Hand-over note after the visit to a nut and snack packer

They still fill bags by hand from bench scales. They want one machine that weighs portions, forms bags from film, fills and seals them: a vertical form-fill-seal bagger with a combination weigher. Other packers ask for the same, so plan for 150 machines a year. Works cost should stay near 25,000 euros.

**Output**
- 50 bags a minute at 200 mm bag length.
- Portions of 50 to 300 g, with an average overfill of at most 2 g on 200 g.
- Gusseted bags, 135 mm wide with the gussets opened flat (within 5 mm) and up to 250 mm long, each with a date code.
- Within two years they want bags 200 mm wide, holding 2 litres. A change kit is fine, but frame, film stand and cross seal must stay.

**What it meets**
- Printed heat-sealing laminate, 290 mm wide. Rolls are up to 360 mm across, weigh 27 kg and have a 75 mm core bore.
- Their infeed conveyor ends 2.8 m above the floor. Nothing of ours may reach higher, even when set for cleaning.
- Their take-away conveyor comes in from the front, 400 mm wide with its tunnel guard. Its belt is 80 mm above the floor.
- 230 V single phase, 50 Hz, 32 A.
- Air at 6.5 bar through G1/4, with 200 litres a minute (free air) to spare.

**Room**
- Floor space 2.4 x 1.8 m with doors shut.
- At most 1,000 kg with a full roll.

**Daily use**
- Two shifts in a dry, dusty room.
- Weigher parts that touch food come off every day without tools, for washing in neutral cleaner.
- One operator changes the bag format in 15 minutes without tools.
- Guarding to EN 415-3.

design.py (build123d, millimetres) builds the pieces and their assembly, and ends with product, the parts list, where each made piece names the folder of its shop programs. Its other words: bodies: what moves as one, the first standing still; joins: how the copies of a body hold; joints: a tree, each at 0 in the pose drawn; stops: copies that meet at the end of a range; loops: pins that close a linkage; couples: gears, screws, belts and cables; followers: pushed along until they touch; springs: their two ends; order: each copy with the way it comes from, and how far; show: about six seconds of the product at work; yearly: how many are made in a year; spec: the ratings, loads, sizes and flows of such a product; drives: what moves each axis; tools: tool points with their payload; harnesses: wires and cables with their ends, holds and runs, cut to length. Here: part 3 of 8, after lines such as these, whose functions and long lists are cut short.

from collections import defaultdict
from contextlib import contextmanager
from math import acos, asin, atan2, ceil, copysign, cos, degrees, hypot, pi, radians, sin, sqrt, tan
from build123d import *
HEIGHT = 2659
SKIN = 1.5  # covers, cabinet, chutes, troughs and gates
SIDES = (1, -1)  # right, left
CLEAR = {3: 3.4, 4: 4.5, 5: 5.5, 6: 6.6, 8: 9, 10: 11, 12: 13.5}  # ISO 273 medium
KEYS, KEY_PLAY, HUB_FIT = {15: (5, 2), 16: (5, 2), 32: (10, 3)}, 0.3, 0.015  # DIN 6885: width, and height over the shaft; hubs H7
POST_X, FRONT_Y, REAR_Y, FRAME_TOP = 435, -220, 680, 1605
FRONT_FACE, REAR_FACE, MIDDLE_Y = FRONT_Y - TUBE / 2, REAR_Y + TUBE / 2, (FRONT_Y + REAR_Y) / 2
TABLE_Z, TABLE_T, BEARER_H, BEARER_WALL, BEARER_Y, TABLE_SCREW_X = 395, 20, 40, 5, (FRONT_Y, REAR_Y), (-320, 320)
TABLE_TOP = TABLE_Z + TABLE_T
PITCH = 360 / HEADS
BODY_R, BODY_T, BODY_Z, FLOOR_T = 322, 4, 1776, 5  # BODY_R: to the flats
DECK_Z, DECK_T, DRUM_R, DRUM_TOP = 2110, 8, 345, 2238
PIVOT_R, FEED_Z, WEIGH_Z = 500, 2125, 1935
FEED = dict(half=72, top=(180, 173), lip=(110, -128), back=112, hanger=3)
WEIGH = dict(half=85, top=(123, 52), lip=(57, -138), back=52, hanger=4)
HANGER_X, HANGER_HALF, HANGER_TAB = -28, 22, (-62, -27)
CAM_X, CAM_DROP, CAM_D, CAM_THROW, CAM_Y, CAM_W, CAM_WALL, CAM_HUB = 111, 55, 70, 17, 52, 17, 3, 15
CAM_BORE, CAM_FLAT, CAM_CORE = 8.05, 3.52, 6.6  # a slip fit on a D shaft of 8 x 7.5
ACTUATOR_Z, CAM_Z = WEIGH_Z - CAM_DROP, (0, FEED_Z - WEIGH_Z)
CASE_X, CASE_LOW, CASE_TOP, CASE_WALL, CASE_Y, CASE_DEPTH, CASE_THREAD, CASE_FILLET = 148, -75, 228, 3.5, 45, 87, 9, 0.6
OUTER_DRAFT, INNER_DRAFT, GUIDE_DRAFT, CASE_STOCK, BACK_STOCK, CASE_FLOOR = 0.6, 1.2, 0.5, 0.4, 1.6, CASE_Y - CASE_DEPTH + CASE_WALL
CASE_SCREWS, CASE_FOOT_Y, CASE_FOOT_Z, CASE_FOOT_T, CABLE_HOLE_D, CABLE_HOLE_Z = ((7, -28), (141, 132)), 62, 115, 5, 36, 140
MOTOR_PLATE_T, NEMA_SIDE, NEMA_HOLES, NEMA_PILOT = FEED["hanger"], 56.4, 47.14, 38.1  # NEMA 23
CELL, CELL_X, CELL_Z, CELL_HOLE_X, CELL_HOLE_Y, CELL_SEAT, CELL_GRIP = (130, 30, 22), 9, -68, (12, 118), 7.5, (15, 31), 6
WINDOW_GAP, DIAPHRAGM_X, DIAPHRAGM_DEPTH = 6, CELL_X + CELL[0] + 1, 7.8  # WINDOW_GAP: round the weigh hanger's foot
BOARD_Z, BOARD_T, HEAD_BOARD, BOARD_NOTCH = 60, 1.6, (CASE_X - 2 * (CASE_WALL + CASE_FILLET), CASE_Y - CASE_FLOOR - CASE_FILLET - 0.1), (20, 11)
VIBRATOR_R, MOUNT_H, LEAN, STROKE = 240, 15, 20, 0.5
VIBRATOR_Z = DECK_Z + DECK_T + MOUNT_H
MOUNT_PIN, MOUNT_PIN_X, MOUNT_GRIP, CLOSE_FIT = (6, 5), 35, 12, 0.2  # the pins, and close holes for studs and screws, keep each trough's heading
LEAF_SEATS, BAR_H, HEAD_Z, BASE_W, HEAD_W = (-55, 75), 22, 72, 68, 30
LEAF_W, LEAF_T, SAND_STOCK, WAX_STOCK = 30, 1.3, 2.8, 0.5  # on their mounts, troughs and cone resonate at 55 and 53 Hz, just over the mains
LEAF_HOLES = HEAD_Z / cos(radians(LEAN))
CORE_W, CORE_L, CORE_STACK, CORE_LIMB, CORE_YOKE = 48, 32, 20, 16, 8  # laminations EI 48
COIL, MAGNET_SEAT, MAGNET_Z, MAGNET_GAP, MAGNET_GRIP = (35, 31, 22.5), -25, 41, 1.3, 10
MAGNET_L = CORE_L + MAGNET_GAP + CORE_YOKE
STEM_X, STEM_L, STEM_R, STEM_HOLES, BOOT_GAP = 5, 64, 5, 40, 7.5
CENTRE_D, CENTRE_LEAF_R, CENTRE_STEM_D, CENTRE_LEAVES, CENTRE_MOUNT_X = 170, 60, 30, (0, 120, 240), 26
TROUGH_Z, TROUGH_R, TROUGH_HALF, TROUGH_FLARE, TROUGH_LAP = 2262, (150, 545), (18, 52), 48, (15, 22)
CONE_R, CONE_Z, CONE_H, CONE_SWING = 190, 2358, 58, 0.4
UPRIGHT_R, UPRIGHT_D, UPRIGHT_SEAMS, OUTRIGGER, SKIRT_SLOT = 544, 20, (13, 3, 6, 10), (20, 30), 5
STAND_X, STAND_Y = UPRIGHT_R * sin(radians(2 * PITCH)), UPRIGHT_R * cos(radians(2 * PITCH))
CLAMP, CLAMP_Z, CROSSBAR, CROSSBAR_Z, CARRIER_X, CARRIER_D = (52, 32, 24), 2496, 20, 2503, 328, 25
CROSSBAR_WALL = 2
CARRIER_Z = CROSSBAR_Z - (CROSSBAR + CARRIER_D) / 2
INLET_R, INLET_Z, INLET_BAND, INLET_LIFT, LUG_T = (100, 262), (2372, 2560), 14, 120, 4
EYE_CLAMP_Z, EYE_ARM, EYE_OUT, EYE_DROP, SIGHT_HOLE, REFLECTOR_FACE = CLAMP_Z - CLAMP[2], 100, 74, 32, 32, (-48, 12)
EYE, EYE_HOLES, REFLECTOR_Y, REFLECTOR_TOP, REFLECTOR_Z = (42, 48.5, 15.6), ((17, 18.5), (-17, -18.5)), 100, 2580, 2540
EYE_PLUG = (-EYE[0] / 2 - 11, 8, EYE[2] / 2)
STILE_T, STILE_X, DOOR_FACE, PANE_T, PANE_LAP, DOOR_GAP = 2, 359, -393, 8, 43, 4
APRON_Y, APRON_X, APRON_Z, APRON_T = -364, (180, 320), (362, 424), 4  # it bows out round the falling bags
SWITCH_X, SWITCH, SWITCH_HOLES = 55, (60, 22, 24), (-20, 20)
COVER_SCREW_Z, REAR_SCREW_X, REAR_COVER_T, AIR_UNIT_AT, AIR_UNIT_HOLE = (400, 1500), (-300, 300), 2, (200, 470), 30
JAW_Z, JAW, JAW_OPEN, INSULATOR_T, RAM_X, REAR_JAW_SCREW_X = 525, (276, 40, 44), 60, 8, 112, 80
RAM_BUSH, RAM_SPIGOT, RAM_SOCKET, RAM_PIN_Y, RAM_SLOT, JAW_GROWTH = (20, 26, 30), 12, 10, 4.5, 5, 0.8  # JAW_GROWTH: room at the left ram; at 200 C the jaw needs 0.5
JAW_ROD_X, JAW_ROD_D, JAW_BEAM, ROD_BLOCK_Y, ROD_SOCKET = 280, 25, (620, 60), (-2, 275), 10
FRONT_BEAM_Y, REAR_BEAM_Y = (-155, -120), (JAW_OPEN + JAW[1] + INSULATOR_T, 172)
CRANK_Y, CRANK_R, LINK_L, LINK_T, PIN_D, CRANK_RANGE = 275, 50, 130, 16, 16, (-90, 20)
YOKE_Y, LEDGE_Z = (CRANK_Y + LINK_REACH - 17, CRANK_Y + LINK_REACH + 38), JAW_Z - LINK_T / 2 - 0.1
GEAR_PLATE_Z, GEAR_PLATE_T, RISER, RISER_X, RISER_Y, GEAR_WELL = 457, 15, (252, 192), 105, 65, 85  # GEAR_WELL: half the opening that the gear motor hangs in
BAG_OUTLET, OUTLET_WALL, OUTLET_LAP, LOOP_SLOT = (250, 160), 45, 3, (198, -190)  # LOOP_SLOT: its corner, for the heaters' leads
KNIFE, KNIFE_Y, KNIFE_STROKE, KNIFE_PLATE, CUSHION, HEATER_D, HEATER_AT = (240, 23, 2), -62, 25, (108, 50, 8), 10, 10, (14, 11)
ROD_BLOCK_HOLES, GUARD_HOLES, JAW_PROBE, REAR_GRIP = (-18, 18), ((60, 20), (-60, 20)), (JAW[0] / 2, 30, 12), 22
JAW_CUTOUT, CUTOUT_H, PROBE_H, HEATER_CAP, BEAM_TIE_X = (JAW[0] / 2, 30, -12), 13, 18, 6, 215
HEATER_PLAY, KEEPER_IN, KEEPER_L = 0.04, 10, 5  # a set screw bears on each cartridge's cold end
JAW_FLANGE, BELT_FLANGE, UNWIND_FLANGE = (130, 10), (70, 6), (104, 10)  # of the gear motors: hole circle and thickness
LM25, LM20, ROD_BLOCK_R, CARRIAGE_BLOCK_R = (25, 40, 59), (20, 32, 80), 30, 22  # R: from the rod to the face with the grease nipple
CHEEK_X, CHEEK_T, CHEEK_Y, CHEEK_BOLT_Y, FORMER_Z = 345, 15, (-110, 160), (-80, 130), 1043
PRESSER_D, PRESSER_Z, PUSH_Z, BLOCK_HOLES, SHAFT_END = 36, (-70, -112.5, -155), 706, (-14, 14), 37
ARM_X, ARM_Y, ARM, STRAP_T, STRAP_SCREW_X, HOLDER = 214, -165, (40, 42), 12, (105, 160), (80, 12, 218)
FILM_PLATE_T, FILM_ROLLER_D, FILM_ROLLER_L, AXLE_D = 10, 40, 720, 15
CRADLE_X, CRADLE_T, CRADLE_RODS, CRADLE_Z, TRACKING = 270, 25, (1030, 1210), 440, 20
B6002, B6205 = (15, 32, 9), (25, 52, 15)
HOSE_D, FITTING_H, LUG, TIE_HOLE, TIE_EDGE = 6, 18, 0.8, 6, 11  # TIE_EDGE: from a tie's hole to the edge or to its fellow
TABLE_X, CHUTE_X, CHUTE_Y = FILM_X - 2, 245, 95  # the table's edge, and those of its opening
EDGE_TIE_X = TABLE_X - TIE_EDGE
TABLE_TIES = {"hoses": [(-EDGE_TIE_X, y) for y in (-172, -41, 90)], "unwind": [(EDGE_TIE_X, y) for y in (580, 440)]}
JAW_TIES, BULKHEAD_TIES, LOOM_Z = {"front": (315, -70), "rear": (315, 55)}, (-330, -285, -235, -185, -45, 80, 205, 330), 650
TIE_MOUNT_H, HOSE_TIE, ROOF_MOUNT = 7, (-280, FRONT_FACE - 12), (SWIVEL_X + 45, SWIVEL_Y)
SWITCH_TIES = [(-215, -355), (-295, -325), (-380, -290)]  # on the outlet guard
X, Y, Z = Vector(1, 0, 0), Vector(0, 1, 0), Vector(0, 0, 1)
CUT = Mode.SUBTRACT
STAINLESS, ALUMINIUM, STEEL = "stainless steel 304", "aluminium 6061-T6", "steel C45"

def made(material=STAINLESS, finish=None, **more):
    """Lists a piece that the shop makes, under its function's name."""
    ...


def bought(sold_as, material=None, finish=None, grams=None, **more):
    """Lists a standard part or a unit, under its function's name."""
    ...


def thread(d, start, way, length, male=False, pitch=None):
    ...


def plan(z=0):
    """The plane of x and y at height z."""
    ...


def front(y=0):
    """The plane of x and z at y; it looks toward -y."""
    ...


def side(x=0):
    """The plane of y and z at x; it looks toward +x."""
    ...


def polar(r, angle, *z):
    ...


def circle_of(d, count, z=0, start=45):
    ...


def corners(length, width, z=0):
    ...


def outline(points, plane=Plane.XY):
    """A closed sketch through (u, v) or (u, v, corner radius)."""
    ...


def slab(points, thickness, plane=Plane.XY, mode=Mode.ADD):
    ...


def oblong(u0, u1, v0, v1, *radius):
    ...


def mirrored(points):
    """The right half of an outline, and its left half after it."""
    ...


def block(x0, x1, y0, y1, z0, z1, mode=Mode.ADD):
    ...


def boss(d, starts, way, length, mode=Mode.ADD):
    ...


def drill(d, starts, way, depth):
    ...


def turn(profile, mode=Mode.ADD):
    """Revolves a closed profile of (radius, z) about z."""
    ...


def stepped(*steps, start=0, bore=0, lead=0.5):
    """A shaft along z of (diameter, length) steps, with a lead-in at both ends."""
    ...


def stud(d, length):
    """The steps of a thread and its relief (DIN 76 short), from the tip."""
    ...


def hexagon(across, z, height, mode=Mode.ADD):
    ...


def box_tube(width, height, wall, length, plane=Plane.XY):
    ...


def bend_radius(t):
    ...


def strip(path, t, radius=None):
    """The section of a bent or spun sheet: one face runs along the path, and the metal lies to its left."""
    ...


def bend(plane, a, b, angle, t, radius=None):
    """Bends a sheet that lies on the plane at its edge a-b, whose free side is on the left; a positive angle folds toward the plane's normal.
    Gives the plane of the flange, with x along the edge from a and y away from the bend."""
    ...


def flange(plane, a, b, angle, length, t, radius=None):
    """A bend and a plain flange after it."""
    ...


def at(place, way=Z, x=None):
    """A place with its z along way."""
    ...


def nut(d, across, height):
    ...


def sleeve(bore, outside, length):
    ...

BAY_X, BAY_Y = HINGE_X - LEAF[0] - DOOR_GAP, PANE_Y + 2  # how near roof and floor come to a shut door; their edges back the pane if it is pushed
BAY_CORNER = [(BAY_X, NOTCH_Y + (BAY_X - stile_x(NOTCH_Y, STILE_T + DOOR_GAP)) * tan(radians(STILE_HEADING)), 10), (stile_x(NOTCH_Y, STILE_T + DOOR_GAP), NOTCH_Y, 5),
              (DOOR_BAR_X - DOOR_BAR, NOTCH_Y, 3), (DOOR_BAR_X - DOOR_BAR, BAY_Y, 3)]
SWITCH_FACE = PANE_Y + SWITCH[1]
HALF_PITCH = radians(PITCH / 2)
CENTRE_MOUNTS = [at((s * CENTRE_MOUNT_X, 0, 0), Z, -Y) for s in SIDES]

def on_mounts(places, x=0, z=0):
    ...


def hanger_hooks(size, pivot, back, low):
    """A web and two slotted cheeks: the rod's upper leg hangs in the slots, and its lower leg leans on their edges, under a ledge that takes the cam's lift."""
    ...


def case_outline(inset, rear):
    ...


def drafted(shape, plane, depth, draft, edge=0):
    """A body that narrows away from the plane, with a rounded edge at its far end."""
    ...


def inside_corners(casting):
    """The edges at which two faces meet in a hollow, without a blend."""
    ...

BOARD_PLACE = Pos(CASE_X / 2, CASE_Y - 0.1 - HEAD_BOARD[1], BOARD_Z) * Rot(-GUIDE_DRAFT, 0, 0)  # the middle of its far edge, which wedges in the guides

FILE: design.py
def housing_casting():
    """A die-cast cup that opens toward +y, with stock on its rim, its back and the cell's seat."""
    rim, floor, inside = front(CASE_Y + CASE_STOCK), Plane.ZX.offset(CASE_FLOOR - 1), CASE_Y - CASE_FLOOR + 1
    pinch = (BOARD_PLACE.position.Y - floor.origin.Y) * tan(radians(GUIDE_DRAFT))
    root, reach = CASE_FLOOR - 1, CASE_FLOOR + CASE_FOOT_Y + 8
    with BuildPart() as casting:
        add(drafted(case_outline(0, -BACK_STOCK), rim, CASE_DEPTH + CASE_STOCK, OUTER_DRAFT, 3))
        loft([outline(oblong(-0.6 + lean, CASE_FOOT_T + 0.2 - lean, CASE_FOOT_Z - half, CASE_FOOT_Z + half), front(y))
              for y, half, lean in ((root + 1, 50, 0), (root - reach, 14, 0.29))])  # foot
        add(drafted(case_outline(CASE_WALL, CASE_WALL), rim, CASE_DEPTH + CASE_STOCK - CASE_WALL, INNER_DRAFT, 1.5), mode=CUT)
        with BuildSketch(floor), Locations(*[(z, x) for x, z in CASE_SCREWS]):
            Circle(7)
        extrude(amount=inside + CASE_STOCK, taper=INNER_DRAFT)
        for (x, z), s in zip(CASE_SCREWS, SIDES):  # flutes core the bosses out from behind
            flute = oblong(z - 3.8, z + 3.8, *sorted((x + s * 3.8, x - s * 16)), 3.7)
            add(drafted(flute, Plane.ZX.offset(CASE_Y - CASE_DEPTH), CASE_DEPTH - CASE_THREAD - 4, INNER_DRAFT), mode=CUT)
        with BuildSketch(rim), Locations(*CASE_SCREWS):
            Circle(1.9)
        extrude(amount=CASE_THREAD + 1, taper=3, mode=CUT)
        for x in (2, CASE_X - 9.5):
            for z in (BOARD_Z + pinch - 3.5, BOARD_Z + BOARD_T - pinch):
                add(drafted(oblong(z, z + 3.5, x, x + 7.5), floor, inside - 2, GUIDE_DRAFT))  # the board's guides
        add(drafted(oblong(CASE_LOW + 2, CELL_Z + 1.5, CELL_SEAT[0] - 1, CELL_SEAT[1] + 1), floor, CELL[1] / 2 + 2 - root, INNER_DRAFT))
        fillet(inside_corners(casting.part), CASE_FILLET)
    return casting.part


WINDOW = Plane((DIAPHRAGM_X, 0, CELL_Z + CELL[2] + WEIGH["hanger"] / 2), Y, X)


def foot_outline(grow):
    wide, high = HANGER_HALF + grow, WEIGH["hanger"] / 2 + grow
    return oblong(-wide, wide, -high, high, 0.5 + grow)


@made("rubber EPDM", "white rubber")
def make_cell_diaphragm():
    """Its collar grips the weigh hanger's foot and its rim is bonded in the window; the thin fold between them lets the load cell move."""
    gap, deep, grip = WINDOW_GAP, DIAPHRAGM_DEPTH, 0.3
    section = [(-grip, 0), (1.5, 0), (1.5, 1.8), (gap - 2.4, deep - 0.9), (gap - 1.4, deep - 0.9), (gap - 1.4, 3.5), (gap, 3.5), (gap, deep), (gap - 3, deep), (0.6, 2), (-grip, 2)]
    with BuildPart() as diaphragm:
        sweep(outline([(WEIGH["hanger"] / 2 + out, z) for out, z in section], side()), outline(foot_outline(0)).outer_wire())
    return diaphragm.part


@made("aluminium A380", "#c4c6c8 paint")
def make_actuator_housing():
    """Its milled rim and back are bedded on food-grade flange sealant, against the motor plate and the body."""
    screws = [(CELL_X + CELL_HOLE_X[0], s * CELL_HOLE_Y, CELL_Z - CELL_GRIP) for s in SIDES]
    with BuildPart() as housing:
        add(housing_casting())
        split(bisect_by=front(CASE_Y))
        split(bisect_by=side())
        block(CELL_SEAT[0] - 2, CELL_SEAT[1] + 2, -CELL[1] / 2 - 1, CASE_Y, CELL_Z, CELL_Z + 3, CUT)
        slab(foot_outline(WINDOW_GAP), 10, WINDOW, CUT)
        drill(CABLE_HOLE_D, [(0, 0, CABLE_HOLE_Z)], X, 10)
        drill(CLEAR[5], [(0, -CASE_FOOT_Y, CASE_FOOT_Z)], X, 10)
        drill(CLEAR[6], screws, Z, CELL_GRIP)
        drill(12, screws, -Z, 3)
        drill(5, [(x, CASE_Y, z) for x, z in CASE_SCREWS], -Y, CASE_THREAD)
    return housing.part


def stepper_screws(z):
    return [(CAM_X + s * NEMA_HOLES / 2, z + s * NEMA_HOLES / 2) for s in SIDES]


@made()
def make_motor_plate():
    """It shuts the housing, and its tab is the feed hopper's hanger, so that cam and hopper are placed from one piece."""
    t, pivot = MOTOR_PLATE_T, Vector(PIVOT_R - BODY_R, 0, FEED_Z - ACTUATOR_Z)
    face, heel, (low, high) = front(CASE_Y + t), t + bend_radius(t), (CASE_FOOT_Z - 16, CASE_FOOT_Z + 16)
    notch = [(0.5, high + 4), (heel + 2, high + 4), (heel + 2, high), (heel, high), (heel, low), (heel + 2, low), (heel + 2, low - 4), (0.5, low - 4)]
    with BuildPart() as plate:
        slab(case_outline(0, 0.5) + notch, t, face)
        flange(face, (heel, low), (heel, high), -90, 17, t)
        flange(face, *[(CASE_X, pivot.Z + z) for z in HANGER_TAB[::-1]], 90, CASE_Y - bend_radius(t) - HANGER_HALF, t)
        hanger_hooks(FEED, pivot, CASE_X + bend_radius(t) - pivot.X, HANGER_TAB[0])
        drill(CLEAR[5], [(0, CASE_FOOT_Y, CASE_FOOT_Z)], X, t)
        drill(CLEAR[5], [(x, CASE_Y, z) for x, z in CASE_SCREWS], Y, t)
        drill(NEMA_PILOT + 0.2, [(CAM_X, CASE_Y, z) for z in CAM_Z], Y, t)  # NEMA 23 mount
        drill(4, [(CAM_X + x, CASE_Y, cam + z) for cam in CAM_Z for x, z, _ in corners(NEMA_HOLES, NEMA_HOLES)], Y, t)
    return plate.part


STEPPER = "gate stepper motor NEMA 23 x 56, 24 V 2.8 A, 1.2 N m, D shaft 8, with Hall index sensor and leads"


def nema_case(length, bore):
    half = NEMA_SIDE / 2
    with BuildPart() as case:
        slab(oblong(-half, half, -half, half, 4), length, plan(-length))
        with Locations(*corners(NEMA_SIDE, NEMA_SIDE, -5 - length / 2)):
            Box(19, 19, length, mode=CUT)
        boss(NEMA_PILOT, [(0, 0, 0)], Z, 1.6)
        block(-6, 6, half, half + 3, 3 - length, 9 - length)  # the leads come out here
        drill(5.1, corners(NEMA_HOLES, NEMA_HOLES), -Z, 5)
        drill(bore, [(0, 0, 2)], -Z, length - 4)
    return case.part


@bought(STEPPER, "steel and aluminium", "black paint", 670)
def make_gate_motor_case():
    return nema_case(56, 8.1)


@bought(STEPPER, STEEL, "steel", 27)
def make_gate_motor_shaft():
    with BuildPart() as shaft:
        stepped((8, 69), start=-48)
        block(3.5, 5, -4, 4, 6, 21, CUT)
    return shaft.part


def cam_casting():
    """A die-cast eccentric, ribbed on the side that faces the plate, with a cored hub."""
    middle = (CAM_THROW, 0)
    with BuildPart() as cam:
        with BuildSketch(), Locations(middle):
            Circle(CAM_D / 2)
        extrude(amount=CAM_W, taper=OUTER_DRAFT)
        fillet(cam.edges().group_by(Axis.Z)[-1], 1)
        with BuildSketch() as pockets:
            with Locations(middle):
                Circle(CAM_D / 2 - CAM_WALL)
            Circle(CAM_HUB / 2, mode=CUT)
            with PolarLocations(CAM_D / 2, 3):
                Rectangle(CAM_D, 2.4, mode=CUT)
            fillet(pockets.vertices(), 2)
        extrude(amount=CAM_W - CAM_WALL, taper=2.5, mode=CUT)
        fillet(inside_corners(cam.part), 0.8)
        turn([(0, 0), (CAM_BORE / 2 + 0.5, 0), (CAM_CORE / 2, 1.2), (CAM_CORE / 2 - 0.3, CAM_W), (0, CAM_W)], CUT)
    return cam.part


@made("aluminium A380", "aluminium")
def make_gate_cam():
    """One turn opens and shuts the gate. Its broached D bore takes the torque; retaining compound of medium strength holds it on the shaft with 2 kN."""
    with BuildPart() as cam:
        add(cam_casting())
        with BuildSketch():
            Circle(CAM_BORE / 2)
            with Locations((CAM_FLAT, 0)):
                Rectangle(CAM_BORE, CAM_BORE, align=(Align.MIN, Align.CENTER), mode=CUT)
        extrude(amount=CAM_W, mode=CUT)
    return cam.part


CELL_HOLES = [(x, s * CELL_HOLE_Y, 0) for x in CELL_HOLE_X for s in SIDES]


@bought("sealed single-point load cell 10 kg C3, 130 x 30 x 22, with overload stop", "aluminium", "aluminium", 190, threads=[thread(6, hole, Z, CELL[2]) for hole in CELL_HOLES])
def make_load_cell():
    long, wide, high = CELL
    with BuildPart() as cell:
        block(0, long, -wide / 2, wide / 2, 0, high)
        slab(oblong(40, long - 40, 3, high - 3, 7), wide, front(wide / 2), CUT)
        drill(6, CELL_HOLES, Z, high)
    return cell.part


def head_board_outline():
    """It tapers with the housing; the leads of the cell and the lower motor come up through its notch."""
    (wide, deep), (notch_w, notch_d) = HEAD_BOARD, BOARD_NOTCH
    return mirrored([(wide / 2 - deep * tan(radians(INNER_DRAFT)), 0, 2), (wide / 2, deep, 1), (notch_w / 2, deep, 1), (notch_w / 2, deep - notch_d, 3)])


@made("FR4", "green plastic")
def make_head_board():
    with BuildPart() as board:
        slab(head_board_outline(), BOARD_T)
    return board.part


# ---- Weigher: vibrators, troughs and cone

THROW = Vector(cos(radians(LEAN)), 0, sin(radians(LEAN)))  # square to the leaves


def leaning(x, z):
    """The point at height z on the line that leans back from x, as the leaves do."""
    return (x - z * tan(radians(LEAN)), z)


def on_seat(x, z, y=0):
    return Vector(leaning(x, z)[0], y, z)


MAGNET_PLACE, CENTRE_MAGNET = at(on_seat(MAGNET_SEAT, MAGNET_Z), THROW, Y.cross(THROW)), Pos(0, 0, HEAD_Z - MAGNET_L)


def stem_outline(grow):
    return oblong(-STEM_L / 2 - grow, STEM_L / 2 + grow, -HEAD_W / 2 - grow, HEAD_W / 2 + grow, STEM_R + grow)


def base_casting():
    """Sand-cast on its side, with stock on its sole and on the seats of leaves and magnet."""
    inner, outer, pad = LEAF_SEATS[0] - SAND_STOCK, LEAF_SEATS[1] + SAND_STOCK, MAGNET_SEAT + SAND_STOCK
    back, top = MAGNET_SEAT - 13, HEAD_Z - 14
    corners = [(inner, -SAND_STOCK, 1.5), (outer, -SAND_STOCK, 1.5), (outer, BAR_H, 1.5), (pad, BAR_H, 3), (pad, top, 2), (back, top, 2), (back, BAR_H, 3), (inner, BAR_H, 1.5)]
    with BuildPart() as casting:
        extrude(outline([(*leaning(x, z), r) for x, z, r in corners], front()), BASE_W / 2, both=True, taper=1.5)
    return casting.part


def leaf_threads(z):
    for s, x in zip(SIDES, LEAF_SEATS):
        drill(8, [on_seat(x, z + BAR_H / 2)], THROW * s, 13)


def mount_holes(places):
    """A sunk screw from above and a pin's hole for each rubber mount."""
    drill(8 + CLOSE_FIT, on_mounts(places), Z, MOUNT_GRIP)
    drill(14, on_mounts(places, z=MOUNT_GRIP), Z, BAR_H)
    drill(MOUNT_PIN[0] + CLOSE_FIT, on_mounts(places, MOUNT_PIN_X), Z, MOUNT_PIN[1] + 2)


@made("cast steel", "grey paint")
def make_vibrator_base():
    with BuildPart() as base:
        add(base_casting())
        split(bisect_by=plan())
        for s, x in zip(SIDES, LEAF_SEATS):
            split(bisect_by=Plane(on_seat(x, 0), z_dir=THROW * s))
        with Locations(MAGNET_PLACE):
            block(-30, CORE_STACK / 2 + 3, -BASE_W, BASE_W, 0, 10, CUT)
            drill(CLEAR[6], [(0, 0, 0)], -Z, MAGNET_GRIP)
            drill(12, [(0, 0, -MAGNET_GRIP)], -Z, 10)
        leaf_threads(0)
        mount_holes([Location()])
    return base.part


STEM_TOP = TROUGH_Z - VIBRATOR_Z


def head_casting(stock=0):
    """The stem carries the trough; the magnet's armature is welded to the leg under it."""
    inner, outer = LEAF_SEATS[0] - stock, LEAF_SEATS[1] + stock
    pole, top = MAGNET_SEAT + MAGNET_L / THROW.X, HEAD_Z + BAR_H
    root = [(STEM_X + x, top + z, *radius) for x, z, *radius in mirrored([(STEM_L / 2, 0, 2), (STEM_L / 2, 3)])]
    with BuildPart() as casting:
        slab([leaning(inner, HEAD_Z), (*leaning(pole, HEAD_Z), 1.5), (*leaning(pole, 42), 2), (*leaning(pole + 12, 42), 2), (*leaning(pole + 20, HEAD_Z), 4),
              leaning(outer, HEAD_Z), leaning(outer, top), *root, leaning(inner, top)], HEAD_W, front(HEAD_W / 2))
        slab(stem_outline(0), STEM_TOP - top, Plane((STEM_X, 0, top)))
        boss(8, [(STEM_X + STEM_HOLES / 2, 0, STEM_TOP)], Z, SKIN)  # a pilot for the trough
    return casting.part


@made()
def make_vibrator_head():
    with BuildPart() as head:
        add(head_casting())
        leaf_threads(HEAD_Z)
        drill(8, [(STEM_X - STEM_HOLES / 2, 0, STEM_TOP)], -Z, 16)
    return head.part


@made("spring steel", "blackened steel")
def make_leaf_spring():
    with BuildPart() as leaf:
        slab(oblong(-LEAF_W / 2, LEAF_W / 2, -LEAF_HOLES / 2 - 11, LEAF_HOLES / 2 + 11, 2), LEAF_T)
        drill(CLEAR[8], [(0, s * LEAF_HOLES / 2, 0) for s in SIDES], Z, LEAF_T)
    return leaf.part


VIBRATOR = "vibrator solenoid EI 48 with armature, leads and earth lead, 230 V half-wave 25 VA, 60 N"


@bought(VIBRATOR, "electrical steel", "blackened steel", 59)
def make_vibrator_armature():
    with BuildPart() as armature:
        slab(oblong(-CORE_W / 2, CORE_W / 2, MAGNET_L - CORE_YOKE, MAGNET_L), CORE_STACK, side(-CORE_STACK / 2))
    return armature.part


@bought(VIBRATOR, "steel and copper", "black plastic", 250, threads=[thread(6, (0, 0, 0), Z, 12)])
def make_vibrator_magnet():
    outer, (long, wide, high) = CORE_W / 2 - CORE_YOKE, COIL
    with BuildPart() as magnet:
        slab(mirrored([(CORE_W / 2, 0), (CORE_W / 2, CORE_L), (outer, CORE_L), (outer, CORE_YOKE), (CORE_LIMB / 2, CORE_YOKE), (CORE_LIMB / 2, CORE_L)]),
             CORE_STACK, side(-CORE_STACK / 2))
        slab(oblong(-long / 2, long / 2, -wide / 2, wide / 2, 7), high, plan(CORE_YOKE))  # the potted coil
        drill(6, [(0, 0, 0)], Z, 12)
    return magnet.part


@bought("rubber sandwich mount 100 x 40 x 15, 35 Shore A, stud M8 and thread M8, with locating pins", "rubber NR and steel", "black rubber", 170,
        threads=[thread(8, (0, 0, 0), -Z, 18, True), thread(8, (0, 0, MOUNT_H), -Z, 9)])
def make_vibrator_mount():
    d, proud = MOUNT_PIN
    with BuildPart() as mount:
        slab(oblong(-50, 50, -20, 20, 5), MOUNT_H)
        boss(8, [(0, 0, 0)], -Z, 18)
        boss(d, [(MOUNT_PIN_X, 0, -proud)], Z, MOUNT_H + 2 * proud)
        drill(8, [(0, 0, MOUNT_H)], -Z, 9)
    return mount.part


@bought("ISO7040 M8", finish="stainless steel")
def make_mount_nut():
    with BuildPart() as lock_nut:
        add(nut(8, 13, 6.8))
        stepped((12, 2.4), start=6.8, bore=8, lead=0)
    return lock_nut.part


def boot_section(r):
    """A collar that grips a stem of radius r, a thin cone that flexes, and a groove for the drum's edge."""
    gap = BOOT_GAP
    return [(r + out, z) for out, z in ((-0.2, 15), (1.8, 15), (1.8, 10), (gap - 0.5, 2), (gap + 3.5, 2), (gap + 3.5, 0), (gap, 0), (gap, -SKIN),
                                        (gap + 1.5, -SKIN), (gap + 0.5, -SKIN - 2), (gap - 2, -SKIN - 2), (gap - 2, 1.5), (-0.2, 10))]


@made("silicone", "white rubber")
def make_stem_boot():
    with BuildPart() as boot:
        sweep(outline(boot_section(HEAD_W / 2), side()), outline(stem_outline(0)).outer_wire())
    return boot.part


@made(finish="chrome")
def make_trough():
    """The wall at +y is higher, and laps over the next trough's wall without touching it."""
    (near, far), (narrow, wide) = [r - VIBRATOR_R - STEM_X for r in TROUGH_R], TROUGH_HALF
    long = hypot(far - near, wide - narrow)
    high, low = [[(0, 0), (long, 0), (long, 52, 8), (long - 62, 84 + outer, 20), (0, 17 + inner, 3)] for inner, outer in (TROUGH_LAP, (0, 0))]
    with BuildPart() as trough:
        slab([(near, -narrow), (far, -wide), (far, wide), (near, narrow)], SKIN)
        slab(high, SKIN, bend(Plane.XY, (near, narrow), (far, wide), TROUGH_FLARE, SKIN))
        slab([(long - u, *rest) for u, *rest in low], SKIN, bend(Plane.XY, (far, -wide), (near, -narrow), TROUGH_FLARE, SKIN))
        flange(Plane.XY, (near, 0.5 - narrow), (near, narrow - 0.5), 90, 12, SKIN)
        drill(8 + CLOSE_FIT, [(s * STEM_HOLES / 2, 0, 0) for s in SIDES], Z, SKIN)
    return trough.part


def centre_casting(z):
    """A disc of the centre vibrator, with three leaning seats for its leaves; the lower one has a pad for the magnet."""
    notch = [leaning(0, z), (CENTRE_D, z), (CENTRE_D, z + BAR_H), leaning(0, z + BAR_H)]
    with BuildPart() as casting:
        stepped((CENTRE_D, BAR_H), start=z, lead=0)
        for angle in CENTRE_LEAVES:
            slab(notch, 60, Plane(Rot(0, 0, angle) * front(LEAF_W / 2 + 1 - CENTRE_LEAF_R).location), CUT)
        if not z:
            turn([(0, 0), (38, 0), (38, BAR_H), (35, BAR_H, 2), (35, HEAD_Z - MAGNET_L, 1), (0, HEAD_Z - MAGNET_L)])
            turn([(0, 0), (7, 0), (7, HEAD_Z - MAGNET_L - MAGNET_GRIP, 1.5), (0, HEAD_Z - MAGNET_L - MAGNET_GRIP)], CUT)
            for spot in on_mounts(CENTRE_MOUNTS):
                revolve(outline([(0, MOUNT_GRIP), (8, MOUNT_GRIP, 0.8), (8, HEAD_Z), (0, HEAD_Z)], Plane(spot, X, -Y)), Axis(spot, Z), mode=CUT)
    return casting.part


def centre_leaf_threads(z):
    for angle in CENTRE_LEAVES:
        drill(8, [on_seat(0, z + BAR_H / 2, -CENTRE_LEAF_R).rotate(Axis.Z, angle)], -THROW.rotate(Axis.Z, angle), 13)


@made("cast steel", "grey paint")
def make_centre_base():
    with BuildPart() as base:
        add(centre_casting(0))
        centre_leaf_threads(0)
        drill(CLEAR[6], [CENTRE_MAGNET.position], -Z, MAGNET_GRIP)
        mount_holes(CENTRE_MOUNTS)
    return base.part


@made("cast steel", "grey paint", threads=[thread(12, (0, 0, HEAD_Z + BAR_H), -Z, 16)])
def make_centre_head():
    with BuildPart() as head:
        add(centre_casting(HEAD_Z))
        centre_leaf_threads(HEAD_Z)
        drill(12, [(0, 0, HEAD_Z)], Z, BAR_H)
    return head.part


@made(threads=[thread(12, (0, 0, 0), -Z, 15, True)])
def make_cone_stem():
    long = CONE_Z - VIBRATOR_Z - HEAD_Z - BAR_H
    with BuildPart() as stem:
        stepped(*stud(12, 15), (CENTRE_STEM_D, long), start=-15, lead=1.2)
        drill(8, [(0, 0, long)], -Z, 18)
    return stem.part


@made("silicone", "white rubber")
def make_cone_boot():
    with BuildPart() as boot:
        turn(boot_section(CENTRE_STEM_D / 2))
    return boot.part


@made(finish="chrome")
def make_dispersion_cone():
    with BuildPart() as cone:
        turn(strip([(CLEAR[8] / 2, 0), (CENTRE_STEM_D / 2 + 3, 0), (CONE_R, -CONE_H)], SKIN, 6))
    return cone.part


# ---- Weigher: inlet funnel and its stand

@made(threads=[thread(12, (0, 0, 0), -Z, OUTRIGGER[1])])
def make_outrigger():
    wide, high = OUTRIGGER
    with BuildPart() as bar:
        block(BODY_R / cos(HALF_PITCH) - UPRIGHT_R, 18, -wide / 2, wide / 2, -high, 0)
        block(DRUM_R - 4 - UPRIGHT_R, DRUM_R + 4 - UPRIGHT_R, -wide, wide, -SKIRT_SLOT, 0, CUT)  # for the drum's skirt
        drill(12, [(0, 0, 0)], -Z, high)
    return bar.part


@made(threads=[thread(12, (0, 0, 0), -Z, 25, True)])
def make_upright():
    with BuildPart() as rod:
        stepped(*stud(12, 25), (UPRIGHT_D, HEIGHT - DECK_Z), start=-25, lead=1.2)
    return rod.part


def clamp_body():
    long, wide, high = CLAMP
    slab(oblong(-long / 2, long / 2, -wide / 2, wide / 2, 3), high, plan(-high / 2))
    drill(UPRIGHT_D + 0.2, [(0, 0, -high / 2)], Z, high)
    drill(8, [(0, 0, 0)], X, long / 2)


@made()
def make_stand_clamp():
    with BuildPart() as clamp:
        clamp_body()
    return clamp.part


@bought("star knob 40, M8x30 stud, DIN 6336", "PA6 and steel", "black plastic", 30, threads=[thread(8, (0, 0, 0), -Z, 30, True)])
def make_star_knob():
    with BuildPart() as knob:
        turn([(0, -30), (4, -30), (4, 0), (9, 0), (9, 12), (20, 15, 2), (20, 25, 4), (0, 25)])
        drill(11, circle_of(43, 7, 10), Z, 16)
    return knob.part


@made()
def make_stand_crossbar():
    half = STAND_X - CLAMP[0] / 2
    with BuildPart() as bar:
        box_tube(CROSSBAR, CROSSBAR, CROSSBAR_WALL, 2 * half, side(-half))
        drill(CLEAR[6], [(s * CARRIER_X, 0, -CROSSBAR / 2) for s in SIDES], Z, CROSSBAR)
    return bar.part


@made()
def make_funnel_carrier():
    """Solid, so that nothing lodges in it over the product."""
    with BuildPart() as bar:
        stepped((CARRIER_D, 2 * STAND_Y + 26), start=-STAND_Y - 13, lead=0)
        drill(6, [(0, 0, z) for z in (-STAND_Y, 0, STAND_Y)], X, CARRIER_D)
    return bar.part


def inlet_r(z):
    return INLET_R[0] + (INLET_R[1] - INLET_R[0]) * (z - INLET_Z[0]) / (INLET_Z[1] - INLET_BAND - INLET_Z[0])


def level_beam():
    """Heading and rise of the light beam, and its ends at the sensor and at the reflector."""
    upright, post = Vector(polar(UPRIGHT_R, PITCH * UPRIGHT_SEAMS[0] - 90)), Vector(CARRIER_X, REFLECTOR_Y).rotate(Axis.Z, PITCH)
    eye, face, span = Vector(CLAMP[0] / 2 + EYE_OUT, -(LUG_T + EYE[2]) / 2, EYE_CLAMP_Z - EYE_DROP), Vector(*REFLECTOR_FACE, REFLECTOR_Z), post - upright
    heading = degrees(atan2(span.Y, span.X) + asin((face.Y - eye.Y) / span.length))
    first, last = upright + eye.rotate(Axis.Z, heading), post + face.rotate(Axis.Z, heading)
    return heading, 90 - (last - first).get_angle(Z), (first, last)


EYE_HEADING, EYE_RISE, BEAM = level_beam()


def sight_holes():
    """Where the beam goes through the funnel's wall, and the wall's outward normal there."""
    first, last = [end.rotate(Axis.Z, -PITCH) for end in BEAM]
    inside = [p for p in (first + (last - first) * (k / 1000) for k in range(1000)) if hypot(p.X, p.Y) < inlet_r(p.Z)]
    return [(p - Z * INLET_Z[0], (Vector(p.X, p.Y).normalized() - Z * (inlet_r(1) - inlet_r(0))).normalized()) for p in (inside[0], inside[-1])]


@made(finish="chrome")
def make_inlet_funnel():
    high = INLET_Z[1] - INLET_Z[0]
    with BuildPart() as funnel:
        turn(strip([(INLET_R[0], 0), (INLET_R[1], high - INLET_BAND), (INLET_R[1], high)], SKIN, 6))
        drill(2 * INLET_R[0], [(0, 0, 0)], Z, high)
        for spot, out in sight_holes():
            drill(SIGHT_HOLE, [spot + out * 5], -out, 10)  # the level sensor looks through the product here
    return funnel.part


@made()
def make_funnel_lug():
    with BuildPart() as lug:
        slab(oblong(-140, 14, -20, 20, 4), LUG_T)
        drill(2 * inlet_r(CARRIER_Z + CARRIER_D / 2 + LUG_T), [(-CARRIER_X, 0, 0)], Z, LUG_T)
        drill(CLEAR[6], [(0, 0, 0)], Z, LUG_T)
    return lug.part


@made()
def make_sensor_arm():
    """Its holes tilt the sensor up toward the reflector."""
    with BuildPart() as arm:
        slab([(0, -12), (EYE_ARM - 52, -EYE_DROP - 28, 5), (EYE_ARM, -EYE_DROP - 28, 3), (EYE_ARM, 28 - EYE_DROP, 3), (30, 28 - EYE_DROP, 5), (0, 10)],
             LUG_T, front(LUG_T / 2))
        drill(4, [Vector(u, 0, v).rotate(Axis.Y, -EYE_RISE) + (EYE_OUT, -LUG_T / 2, -EYE_DROP) for u, v in EYE_HOLES], Y, LUG_T)
    return arm.part


@bought("photoelectric block sensor 42 x 48.5 x 15.6, PNP 24 V, plug M12", "ABS", "grey plastic", 55)
def make_photo_sensor():
    long, high, wide = EYE
    with BuildPart() as sensor:
        slab(oblong(-long / 2, long / 2, -high / 2, high / 2, 2), wide)
        boss(10, [(long / 2, s * 7, wide / 2) for s in SIDES], X, 1)  # lenses
        boss(12, [EYE_PLUG], X, 11)
        drill(4.2, EYE_HOLES, Z, wide)
    return sensor.part


@made()
def make_reflector_post():
    with BuildPart() as post:
        stepped((10, REFLECTOR_TOP - CARRIER_Z - CARRIER_D / 2))
    return post.part


@bought("prism reflector 20 on a cross rod with clamp for a post of 10", STAINLESS, "stainless steel", 95, threads=[thread(5, (0, -10, 0), Y, 5)])
def make_level_reflector():
    with BuildPart() as reflector:
        block(-10, 10, -10, 20, -9, 9)
        boss(8, [(*REFLECTOR_FACE, 0)], X, 104)
        boss(20, [(*REFLECTOR_FACE, 0)], X, 6)
        boss(14, [(18, REFLECTOR_FACE[1], 0)], X, 32)
        drill(10.1, [(0, 0, -9)], Z, 18)
        drill(5, [(0, 0, 0)], -Y, 10)
    return reflector.part


# ---- Bought drive units of the bagger

def keyed_shaft(d, start, end, key_from):
    """A shaft along z with its parallel key toward +x."""
    wide, over = KEYS[d]
    stepped((d, end - start), start=start)
    block(0, d / 2 + over, -wide / 2, wide / 2, key_from, end - 2)


def keyed_bore(d, start, length):
    """The hub for such a shaft."""
    wide, over = KEYS[d][0] + HUB_FIT, KEYS[d][1] + KEY_PLAY
    drill(d + HUB_FIT, [(0, 0, start)], Z, length)
    block(0, d / 2 + over, -wide / 2, wide / 2, start, start + length, CUT)


def flanged_case(square, circle, hole, spigot, flange_t, length, recess):
    """A square case behind z = 0, with its spigot (diameter, height), four holes and room behind them for the screws."""
    slab(oblong(-square / 2, square / 2, -square / 2, square / 2, square // 14), length, plan(-length))
    drill(2 * hole, circle_of(circle, 4, -flange_t), -Z, recess)
    with Locations((0, 0, -flange_t - recess / 2)), PolarLocations(circle / 2 + 15, 4, 45):
        Box(30, 2 * hole, recess, mode=CUT)
    drill(hole, circle_of(circle, 4), -Z, flange_t)
    boss(spigot[0], [(0, 0, 0)], Z, spigot[1])


JAW_SERVO = "servo gear motor 130, 230 V 1.5 kW, 2000 rpm, 7.16 N m, absolute encoder, with planetary gearbox square 115, ratio 20"
BELT_SERVO = "servo gear motor 60, 230 V 0.4 kW, 3000 rpm, 1.27 N m, with planetary gearbox square 60, ratio 5"
JAW_GEARBOX_L, BELT_GEARBOX_L, JAW_PLUGS = 154, 78, ((30, 85, -80), (24, 65, -138))  # plugs: size, mouth and height
BELT_PLUGS = {"motor": (-12, 36, -70), "encoder": (12, 36, -96)}  # where their cables leave


def jaw_motor():
    with BuildPart() as case:
        flanged_case(130, 145, 9, (110, 6), 12, 116, 104)
        boss(13, circle_of(145, 4, -12), -Z, 8)  # screw heads
        slab(oblong(-45, 45, -45, 45, 12), 40, plan(-156))  # encoder
        for d, x, z in JAW_PLUGS:
            boss(d, [(x, 0, z)], -X, 25)
        drill(22.2, [(0, 0, 6)], -Z, 116)
    return case.part


@bought(JAW_SERVO, STEEL, "steel", 470)
def make_jaw_motor_shaft():
    with BuildPart() as shaft:
        stepped((22, 160), start=-105)
    return shaft.part


def belt_motor():
    with BuildPart() as case:
        flanged_case(60, 70, 5.5, (50, 3), 7.5, 100, 92.5)
        boss(8.5, circle_of(70, 4, -7.5), -Z, 5)  # screw heads
        for x, y, z in BELT_PLUGS.values():
            block(x - 9, x + 9, y - 6, y + 6, z, z + 20)
        drill(14.2, [(0, 0, 3)], -Z, 83)
    return case.part


@bought(BELT_SERVO, STEEL, "steel", 130)
def make_belt_motor_shaft():
    with BuildPart() as shaft:
        stepped((14, 105), start=-75)
    return shaft.part


def gear_motor(square, mount, hole, spigot, length, shaft, motor, motor_square, motor_turn):
    """A planetary gearbox behind z = 0, with the motor on its back."""
    circle, flange_t = mount
    with BuildPart() as case:
        flanged_case(square, circle, hole, spigot, flange_t, length - 20, length - 20 - flange_t)
        slab(oblong(-motor_square / 2, motor_square / 2, -motor_square / 2, motor_square / 2, square // 14), 20, plan(-length))
        add(Pos(0, 0, -length) * Rot(0, 0, motor_turn) * motor)
        drill(shaft + 0.2, [(0, 0, spigot[1])], -Z, spigot[1] + length)
    return case.part


@bought(JAW_SERVO, "steel and aluminium", "black paint", 13700)
def make_jaw_gear_motor():
    return gear_motor(115, JAW_FLANGE, 9, (110, 12), JAW_GEARBOX_L, 32, jaw_motor(), 130, -90)  # its plugs face the cabinet


@bought(JAW_SERVO, "alloy steel 42CrMo4", "steel", 1100)
def make_jaw_gearbox_shaft():
    with BuildPart() as shaft:
        keyed_shaft(32, 45 - JAW_GEARBOX_L, 65, 18)
        drill(22.2, [(0, 0, 45 - JAW_GEARBOX_L)], Z, 10.2)
    return shaft.part


@bought(BELT_SERVO, "steel and aluminium", "black paint", 2180)
def make_belt_gear_motor():
    return gear_motor(60, BELT_FLANGE, 5.5, (50, 7), BELT_GEARBOX_L, 16, belt_motor(), 60, 0)


@bought(BELT_SERVO, "alloy steel 42CrMo4", "steel", 140, threads=[thread(5, (0, 0, SHAFT_END), -Z, 12)])
def make_belt_gearbox_shaft():
    with BuildPart() as shaft:
        keyed_shaft(16, 24 - BELT_GEARBOX_L, SHAFT_END, 14)
        boss(22, [(0, 0, 7.2)], Z, 5.8)
        drill(5, [(0, 0, SHAFT_END)], -Z, 12)
        drill(14.2, [(0, 0, 24 - BELT_GEARBOX_L)], Z, 6.2)
    return shaft.part


# bore: body square, body length without stroke, hole square, screw, rod, rod's stand-out, rod's thread (ISO 21287)
CYLINDERS = {25: (39.5, 39, 26, 5, 10, 6, 6), 32: (47, 44, 32.5, 6, 12, 7, 8), 40: (54.5, 45, 38, 6, 12, 7, 8)}


def cylinder_name(bore, stroke):
    return f"pneumatic cylinder ISO 21287, {bore} x {stroke}, with two flow-control elbows for hose 6"


def cylinder_holes(bore, z=0):
    return corners(CYLINDERS[bore][2], CYLINDERS[bore][2], z)


def cylinder_threads(bore, stroke):
    screw, long = CYLINDERS[bore][3], CYLINDERS[bore][1] + stroke
    return [thread(screw, p, way, 14) for z, way in ((0, -Z), (-long, Z)) for p in cylinder_holes(bore, z)]


def rod_thread(bore, out=0):
    return [thread(CYLINDERS[bore][6], (0, 0, CYLINDERS[bore][5] + out), -Z, 14)]

def cylinder_ports(bore, stroke, mouth):
    square, length = CYLINDERS[bore][:2]
    return [Vector(19 * mouth, -square / 2 - 12, z) for z in (-8, 8 - length - stroke)]


def cylinder_body(bore, stroke, mouth=-1):
    """The front face lies on z = 0; the elbows are at -y, and swivelled toward -x or +x."""
    square, length, _, screw, rod = CYLINDERS[bore][:5]
    half, long = square / 2, length + stroke
    with BuildPart() as body:
        slab(oblong(-half, half, -half, half, 5), long, plan(-long))
        with Locations((0, 0, -long / 2)), PolarLocations(half, 3, 0, 270):
            Box(7, 5.2, long, mode=CUT)  # sensor grooves
        for port in cylinder_ports(bore, stroke, mouth):
            boss(12, [(0, -half, port.Z)], -Y, 22)
            boss(11, [port], X * -mouth, 19)
            drill(6, [port], X * -mouth, 12)
        drill(screw, cylinder_holes(bore), -Z, 14)
        drill(screw, cylinder_holes(bore, -long), Z, 14)
        drill(0.7 * bore, [(0, 0, -long)], Z, 2)
        drill(rod + 0.1, [(0, 0, 0)], -Z, long - 8)
    return body.part


def cylinder_rod(bore, stroke, out=0):
    _, length, _, _, rod, proud, screw = CYLINDERS[bore]
    with BuildPart() as part:
        stepped((rod, length + stroke - 8 + proud), start=8 + out - length - stroke)
        drill(screw, [(0, 0, proud + out)], -Z, 14)
    return part.part


@bought(cylinder_name(25, 50), "aluminium", "aluminium", 260, threads=cylinder_threads(25, 50))
def make_belt_cylinder_body():
    return cylinder_body(25, 50)


@bought(cylinder_name(25, 50), STAINLESS, "stainless steel", 49, threads=rod_thread(25))
def make_belt_cylinder_rod():
    return cylinder_rod(25, 50)


@bought(cylinder_name(32, 25), "aluminium", "aluminium", 330, threads=cylinder_threads(32, 25))
def make_seam_cylinder_body():
    return cylinder_body(32, 25)


@bought(cylinder_name(32, 25), "aluminium", "aluminium", 330, threads=cylinder_threads(32, 25))
def make_knife_cylinder_body():
    return cylinder_body(32, 25, 1)


@bought(cylinder_name(32, 25), STAINLESS, "stainless steel", 52, threads=rod_thread(32))
def make_short_cylinder_rod():
    return cylinder_rod(32, 25)


@bought(cylinder_name(40, CUSHION), "aluminium", "aluminium", 380, threads=cylinder_threads(40, CUSHION))
def make_cushion_cylinder_body():
    return cylinder_body(40, CUSHION, 1)


@bought(cylinder_name(40, CUSHION), STAINLESS, "stainless steel", 42, threads=rod_thread(40, CUSHION))
def make_cushion_cylinder_rod():
    return cylinder_rod(40, CUSHION, CUSHION)


def ball_bushing(bore, outside, length):
    """Grease comes in by the groove round its middle."""
    with BuildPart() as bushing:
        stepped((outside - 0.02, length), bore=bore + 0.04, lead=0)
        turn(oblong(outside / 2 - 0.6, outside, length / 2 - 1.5, length / 2 + 1.5), CUT)
        drill(2, [(0, 0, length / 2)], Y, outside)
    return bushing.part


@bought("sealed ball bushing LM25UU-OH with oil hole, 25 x 40 x 59", "bearing steel", "steel", 220)
def make_jaw_bushing():
    return ball_bushing(*LM25)


@bought("sealed ball bushing LM20LUU-OH with oil hole, 20 x 32 x 80", "bearing steel", "steel", 180)
def make_carriage_bushing():
    return ball_bushing(*LM20)


@bought("grease nipple DIN 71412 A, M6 x 1", STAINLESS, "stainless steel", 3, threads=[thread(6, (0, 0, 0), -Z, 5, True)])
def make_grease_nipple():
    with BuildPart() as nipple:
        turn([(0, -5), (3, -5), (3, 3), (2.2, 4.5), (2.2, 6), (3.25, 7.5), (2, 10), (0, 10)])
        hexagon(7, 0, 3)
        drill(2, [(0, 0, -5)], Z, 14)
    return nipple.part


@bought("oil-filled bronze bush 16 x 22, 16 long", "sintered bronze", "bronze", 20)
def make_link_bush():
    return sleeve(16.04, 22.03, LINK_T)


@bought("oil-filled bronze bush 16 x 22, 40 long", "sintered bronze", "bronze", 50)
def make_seam_bush():
    return sleeve(16.04, 22.03, ARM[0])


@bought("oil-filled bronze bush 25 x 32, 25 long", "sintered bronze", "bronze", 55)
def make_cradle_bush():
    return sleeve(25.05, 32.03, CRADLE_T)


@bought("oil-filled bronze bush 20 x 26 with collar", "sintered bronze", "bronze", 24)
def make_dancer_bush():
    with BuildPart() as bush:
        stepped((32, 2.8), (26.03, FILM_PLATE_T), start=-2.8, bore=20.05, lead=0)
    return bush.part


@bought("BEARING 6002")
def make_small_bearing_inner():
    return sleeve(B6002[0], 20.4, B6002[2])


@bought("BEARING 6002")
def make_small_bearing_outer():
    return sleeve(20.5, B6002[1], B6002[2])


def heater(length):
    with BuildPart() as cartridge:
        stepped((8, HEATER_CAP), (HEATER_D - HEATER_PLAY, length), start=-HEATER_CAP)
    return cartridge.part


@bought("split-sheath cartridge heater 10 x 270, 230 V 200 W, with earth lead", STAINLESS, "stainless steel", 110)
def make_jaw_heater():
    return heater(270)


@bought("split-sheath cartridge heater 10 x 325, 230 V 500 W, with earth lead", STAINLESS, "stainless steel", 130)
def make_seam_heater():
    return heater(325)


@bought("screw-in thermocouple type K, M6, 400 C", STAINLESS, "stainless steel", 8, threads=[thread(6, (0, 0, 0), -Z, 6, True)])
def make_thermocouple():
    with BuildPart() as probe:
        stepped((6, 6), (5, PROBE_H), start=-6)
        hexagon(10, 0, 5)
    return probe.part


@bought("ceramic thermal cut-out with stud M4, opens at 250 C, reset by hand, 230 V 10 A, with leads", "ceramic and brass", "white plastic", 9,
        threads=[thread(4, (0, 0, 0), -Z, 6, True)])
def make_thermal_cutout():
    with BuildPart() as cutout:
        stepped((4, 6), (15, CUTOUT_H), start=-6)
        hexagon(15, 0, 4)
    return cutout.part


@bought("air service unit G1/4 with lockable dump valve, filter, regulator, gauge, lubricator and push-in outlet for hose 8", "aluminium", "light grey plastic", 540,
        threads=[thread(13.16, (-47, 0, 30), X, 13, pitch=1.337)] + [thread(5, (0, s * AIR_UNIT_HOLE, 0), Z, 6) for s in SIDES])
def make_air_service_unit():
    with BuildPart() as unit:
        block(-7, 7, -38, 38, 0, 6)
        block(-7, 7, -18, 18, 4, 46)
        for s in SIDES:
            block(s * 27 - 20, s * 27 + 20, -20, 20, 10, 50)
            boss(34, [(s * 27, -20, 30)], -Y, 68)  # bowls
        drill(13.16, [(-47, 0, 30)], X, 14)  # G1/4 port
        boss(14, [(47, 0, 30)], X, FITTING_H)
        boss(30, [(-27, 20, 30)], Y, 48)
        boss(38, [(-27, 0, 50)], Z, 20)  # gauge
        drill(8, [(-47, 0, 30)], X, 94 + FITTING_H)
        drill(5, [(0, s * AIR_UNIT_HOLE, 0) for s in SIDES], Z, 6)
    return unit.part


VALVES_AT, VALVES, VALVE_PITCH, VALVE_SCREW_X, MANIFOLD = (-170, 790), 9, 20, 98, (210, 60, 22)
VALVE_INLET, VALVE_SOCKET = [(-MANIFOLD[0] / 2, y, MANIFOLD[2] / 2) for y in (-4, 18)]


def valve_ports(station):
    return [(VALVE_PITCH * (VALVES // 2 - station) + s * VALVE_PITCH / 4, -MANIFOLD[1] / 2, MANIFOLD[2] / 2 - s * 4) for s in SIDES]


@bought("valve island, nine 5/2 solenoid valves with dump valve and a regulator for belts and seam bar, push-in 6, 24 V, plug M12", "aluminium", "aluminium", 1600)
def make_valve_island():
    long, high, deep = MANIFOLD
    with BuildPart() as island:
        block(-long / 2, long / 2, -high / 2, high / 2, 0, deep)
        with GridLocations(VALVE_PITCH, 0, VALVES, 1):
            block(-9, 9, -high / 2, 78, deep, 49)
        drill(HOSE_D, [port for station in range(VALVES) for port in valve_ports(station)], Y, 14)
        drill(8, [VALVE_INLET, VALVE_SOCKET], X, 9)
        drill(CLEAR[5], [(s * VALVE_SCREW_X, s * 20, 0) for s in SIDES], Z, deep)
    return island.part


# ---- Table and cross jaws

def rod_block_screws(z):
    return [(s * JAW_ROD_X, y + dy, z) for s in SIDES for y in ROD_BLOCK_Y for dy in ROD_BLOCK_HOLES]


def riser_screws(z):
    return [(x, CRANK_Y + y, z) for x, y, _ in corners(2 * RISER_X, 2 * RISER_Y)]


def cheek_bolts(z):
    return [(s * (CHEEK_X + CHEEK_T / 2), y, z) for s in SIDES for y in CHEEK_BOLT_Y]


@made(ALUMINIUM)
def make_table():
    """The bags drop through its open front."""
    with BuildPart() as table:
        slab(mirrored([(CHUTE_X, CHUTE_Y, 20), (CHUTE_X, FRONT_FACE, 5), (TABLE_X, FRONT_FACE, 5), (TABLE_X, REAR_FACE - 2, 5)]), TABLE_T)
        slab(oblong(-GEAR_WELL, GEAR_WELL, CRANK_Y - GEAR_WELL, CRANK_Y + GEAR_WELL, 15), TABLE_T, mode=CUT)
        drill(CLEAR[10], rod_block_screws(0), Z, TABLE_T)
        drill(10, riser_screws(0), Z, TABLE_T)
        drill(TIE_HOLE, [*sum(TABLE_TIES.values(), []), *[(x, y + s * TIE_EDGE / 2) for near, y in JAW_TIES.values() for x in (near, EDGE_TIE_X) for s in SIDES]], Z, TABLE_T)
        drill(CLEAR[8], [(x, y, 0) for x in TABLE_SCREW_X for y in BEARER_Y] + cheek_bolts(0), Z, TABLE_T)
    return table.part


@made()
def make_outlet_guard():
    """The floor behind the doors: it leaves open only what a bag needs, and its rear wall keeps hands and spill from behind the rear beam"""
    (wide, deep), (slot_x, slot_y), lap = BAG_OUTLET, LOOP_SLOT, CHUTE_X + OUTLET_LAP
    shelf, behind, post = APRON_X[0] - 15, SWITCH_FACE + SWITCH[1] + 8, FRONT_FACE - DOOR_GAP
    wing = [(shelf, behind, 3), (shelf, BAY_Y, 3), *BAY_CORNER[::-1], (BAY_X, post, 3), (TABLE_X, post, 3), (TABLE_X, slot_y, 5)]
    with BuildPart() as guard:
        slab([*mirrored(wing[::-1]), (-lap, slot_y, 5), (-lap, CHUTE_Y), (slot_x, CHUTE_Y), (slot_x, slot_y, 10)], SKIN)
        flange(Plane.XY, (-lap, CHUTE_Y), (slot_x, CHUTE_Y), 90, OUTLET_WALL, SKIN)
        slab(oblong(-wide / 2, wide / 2, -deep / 2, deep / 2, 30), SKIN, mode=CUT)
        drill(CLEAR[8], [(x, FRONT_Y) for x in TABLE_SCREW_X], Z, SKIN)
        drill(TIE_HOLE, [(x, y + s * TIE_EDGE / 2) for x, y in (*SWITCH_TIES, HOSE_TIE) for s in SIDES], Z, SKIN)
    return guard.part


@made(ALUMINIUM)
def make_rod_block():
    low = TABLE_TOP - JAW_Z
    with BuildPart() as part:
        slab(mirrored([(ROD_BLOCK_R, low), (ROD_BLOCK_R, ROD_BLOCK_R, 8)]), 60, front(30))
        drill(LM25[1], [(0, -30, 0)], Y, 60)  # bush seat LM25
        drill(6, [(0, 0, 0)], Z, ROD_BLOCK_R)
        drill(10, [(0, y, low) for y in ROD_BLOCK_HOLES], Z, 24)
    return part.part


JAW_ROD_Y = (FRONT_BEAM_Y[1] - ROD_SOCKET, YOKE_Y[0] + ROD_SOCKET)


def tapped_rod(d, length, screw):
    with BuildPart() as rod:
        stepped((d, length), start=-length / 2, lead=1)
        for s in SIDES:
            drill(screw, [(0, 0, s * length / 2)], Z * -s, 2.5 * screw)
    return rod.part


@made("hardened shaft steel", "chrome")
def make_jaw_rod():
    return tapped_rod(JAW_ROD_D, JAW_ROD_Y[1] - JAW_ROD_Y[0], 12)


def jaw_beam(ys):
    long, high = JAW_BEAM
    slab(oblong(-long / 2, long / 2, -high / 2, high / 2, 5), ys[1] - ys[0], front(ys[1]))


def link_ledge(pin_y, s):
    """A recess in a beam's top, open toward the crank at side s, with the thread for the link's pin."""
    slab(oblong(-60, 60, *sorted((pin_y - s * 21, pin_y + s * 40)), 10), 60, plan(LEDGE_Z - JAW_Z), CUT)
    drill(12, [(0, pin_y, LEDGE_Z - JAW_Z)], -Z, 30)


def pin_thread(pin_y):
    return [thread(12, (0, pin_y, LEDGE_Z - JAW_Z), -Z, 21)]


def jaw_cylinder_place(x, y):
    return at((x, y, 0), Y, -X)


def on_cylinder(place, bore, z):
    """Two screws across a cylinder's corners."""
    return [(place * Pos(p)).position for p in cylinder_holes(bore, z)[:2]]


@made(ALUMINIUM, "#3c4044 paint")
def make_front_beam():
    near, far = FRONT_BEAM_Y
    with BuildPart() as beam:
        jaw_beam(FRONT_BEAM_Y)
        drill(CLEAR[12], [(s * JAW_ROD_X, near, 0) for s in SIDES], Y, far - near)
        drill(JAW_ROD_D + 0.05, [(s * JAW_ROD_X, far, 0) for s in SIDES], -Y, ROD_SOCKET)
        drill(RAM_BUSH[1], [(s * RAM_X, near, 0) for s in SIDES], Y, far - near)
        drill(13, [(0, near, 0)], Y, far - near)
        drill(5, [(x, near + y, JAW_BEAM[1] / 2) for x, y in GUARD_HOLES], -Z, 10)
        for x, bore, grip in ((-RAM_X, 40, 18), (0, 32, 10), (RAM_X, 40, 18)):
            drill(CLEAR[6], on_cylinder(jaw_cylinder_place(x, near), bore, 0), Y, grip)
            drill(11, on_cylinder(jaw_cylinder_place(x, near), bore, grip), Y, far - near)
    return beam.part
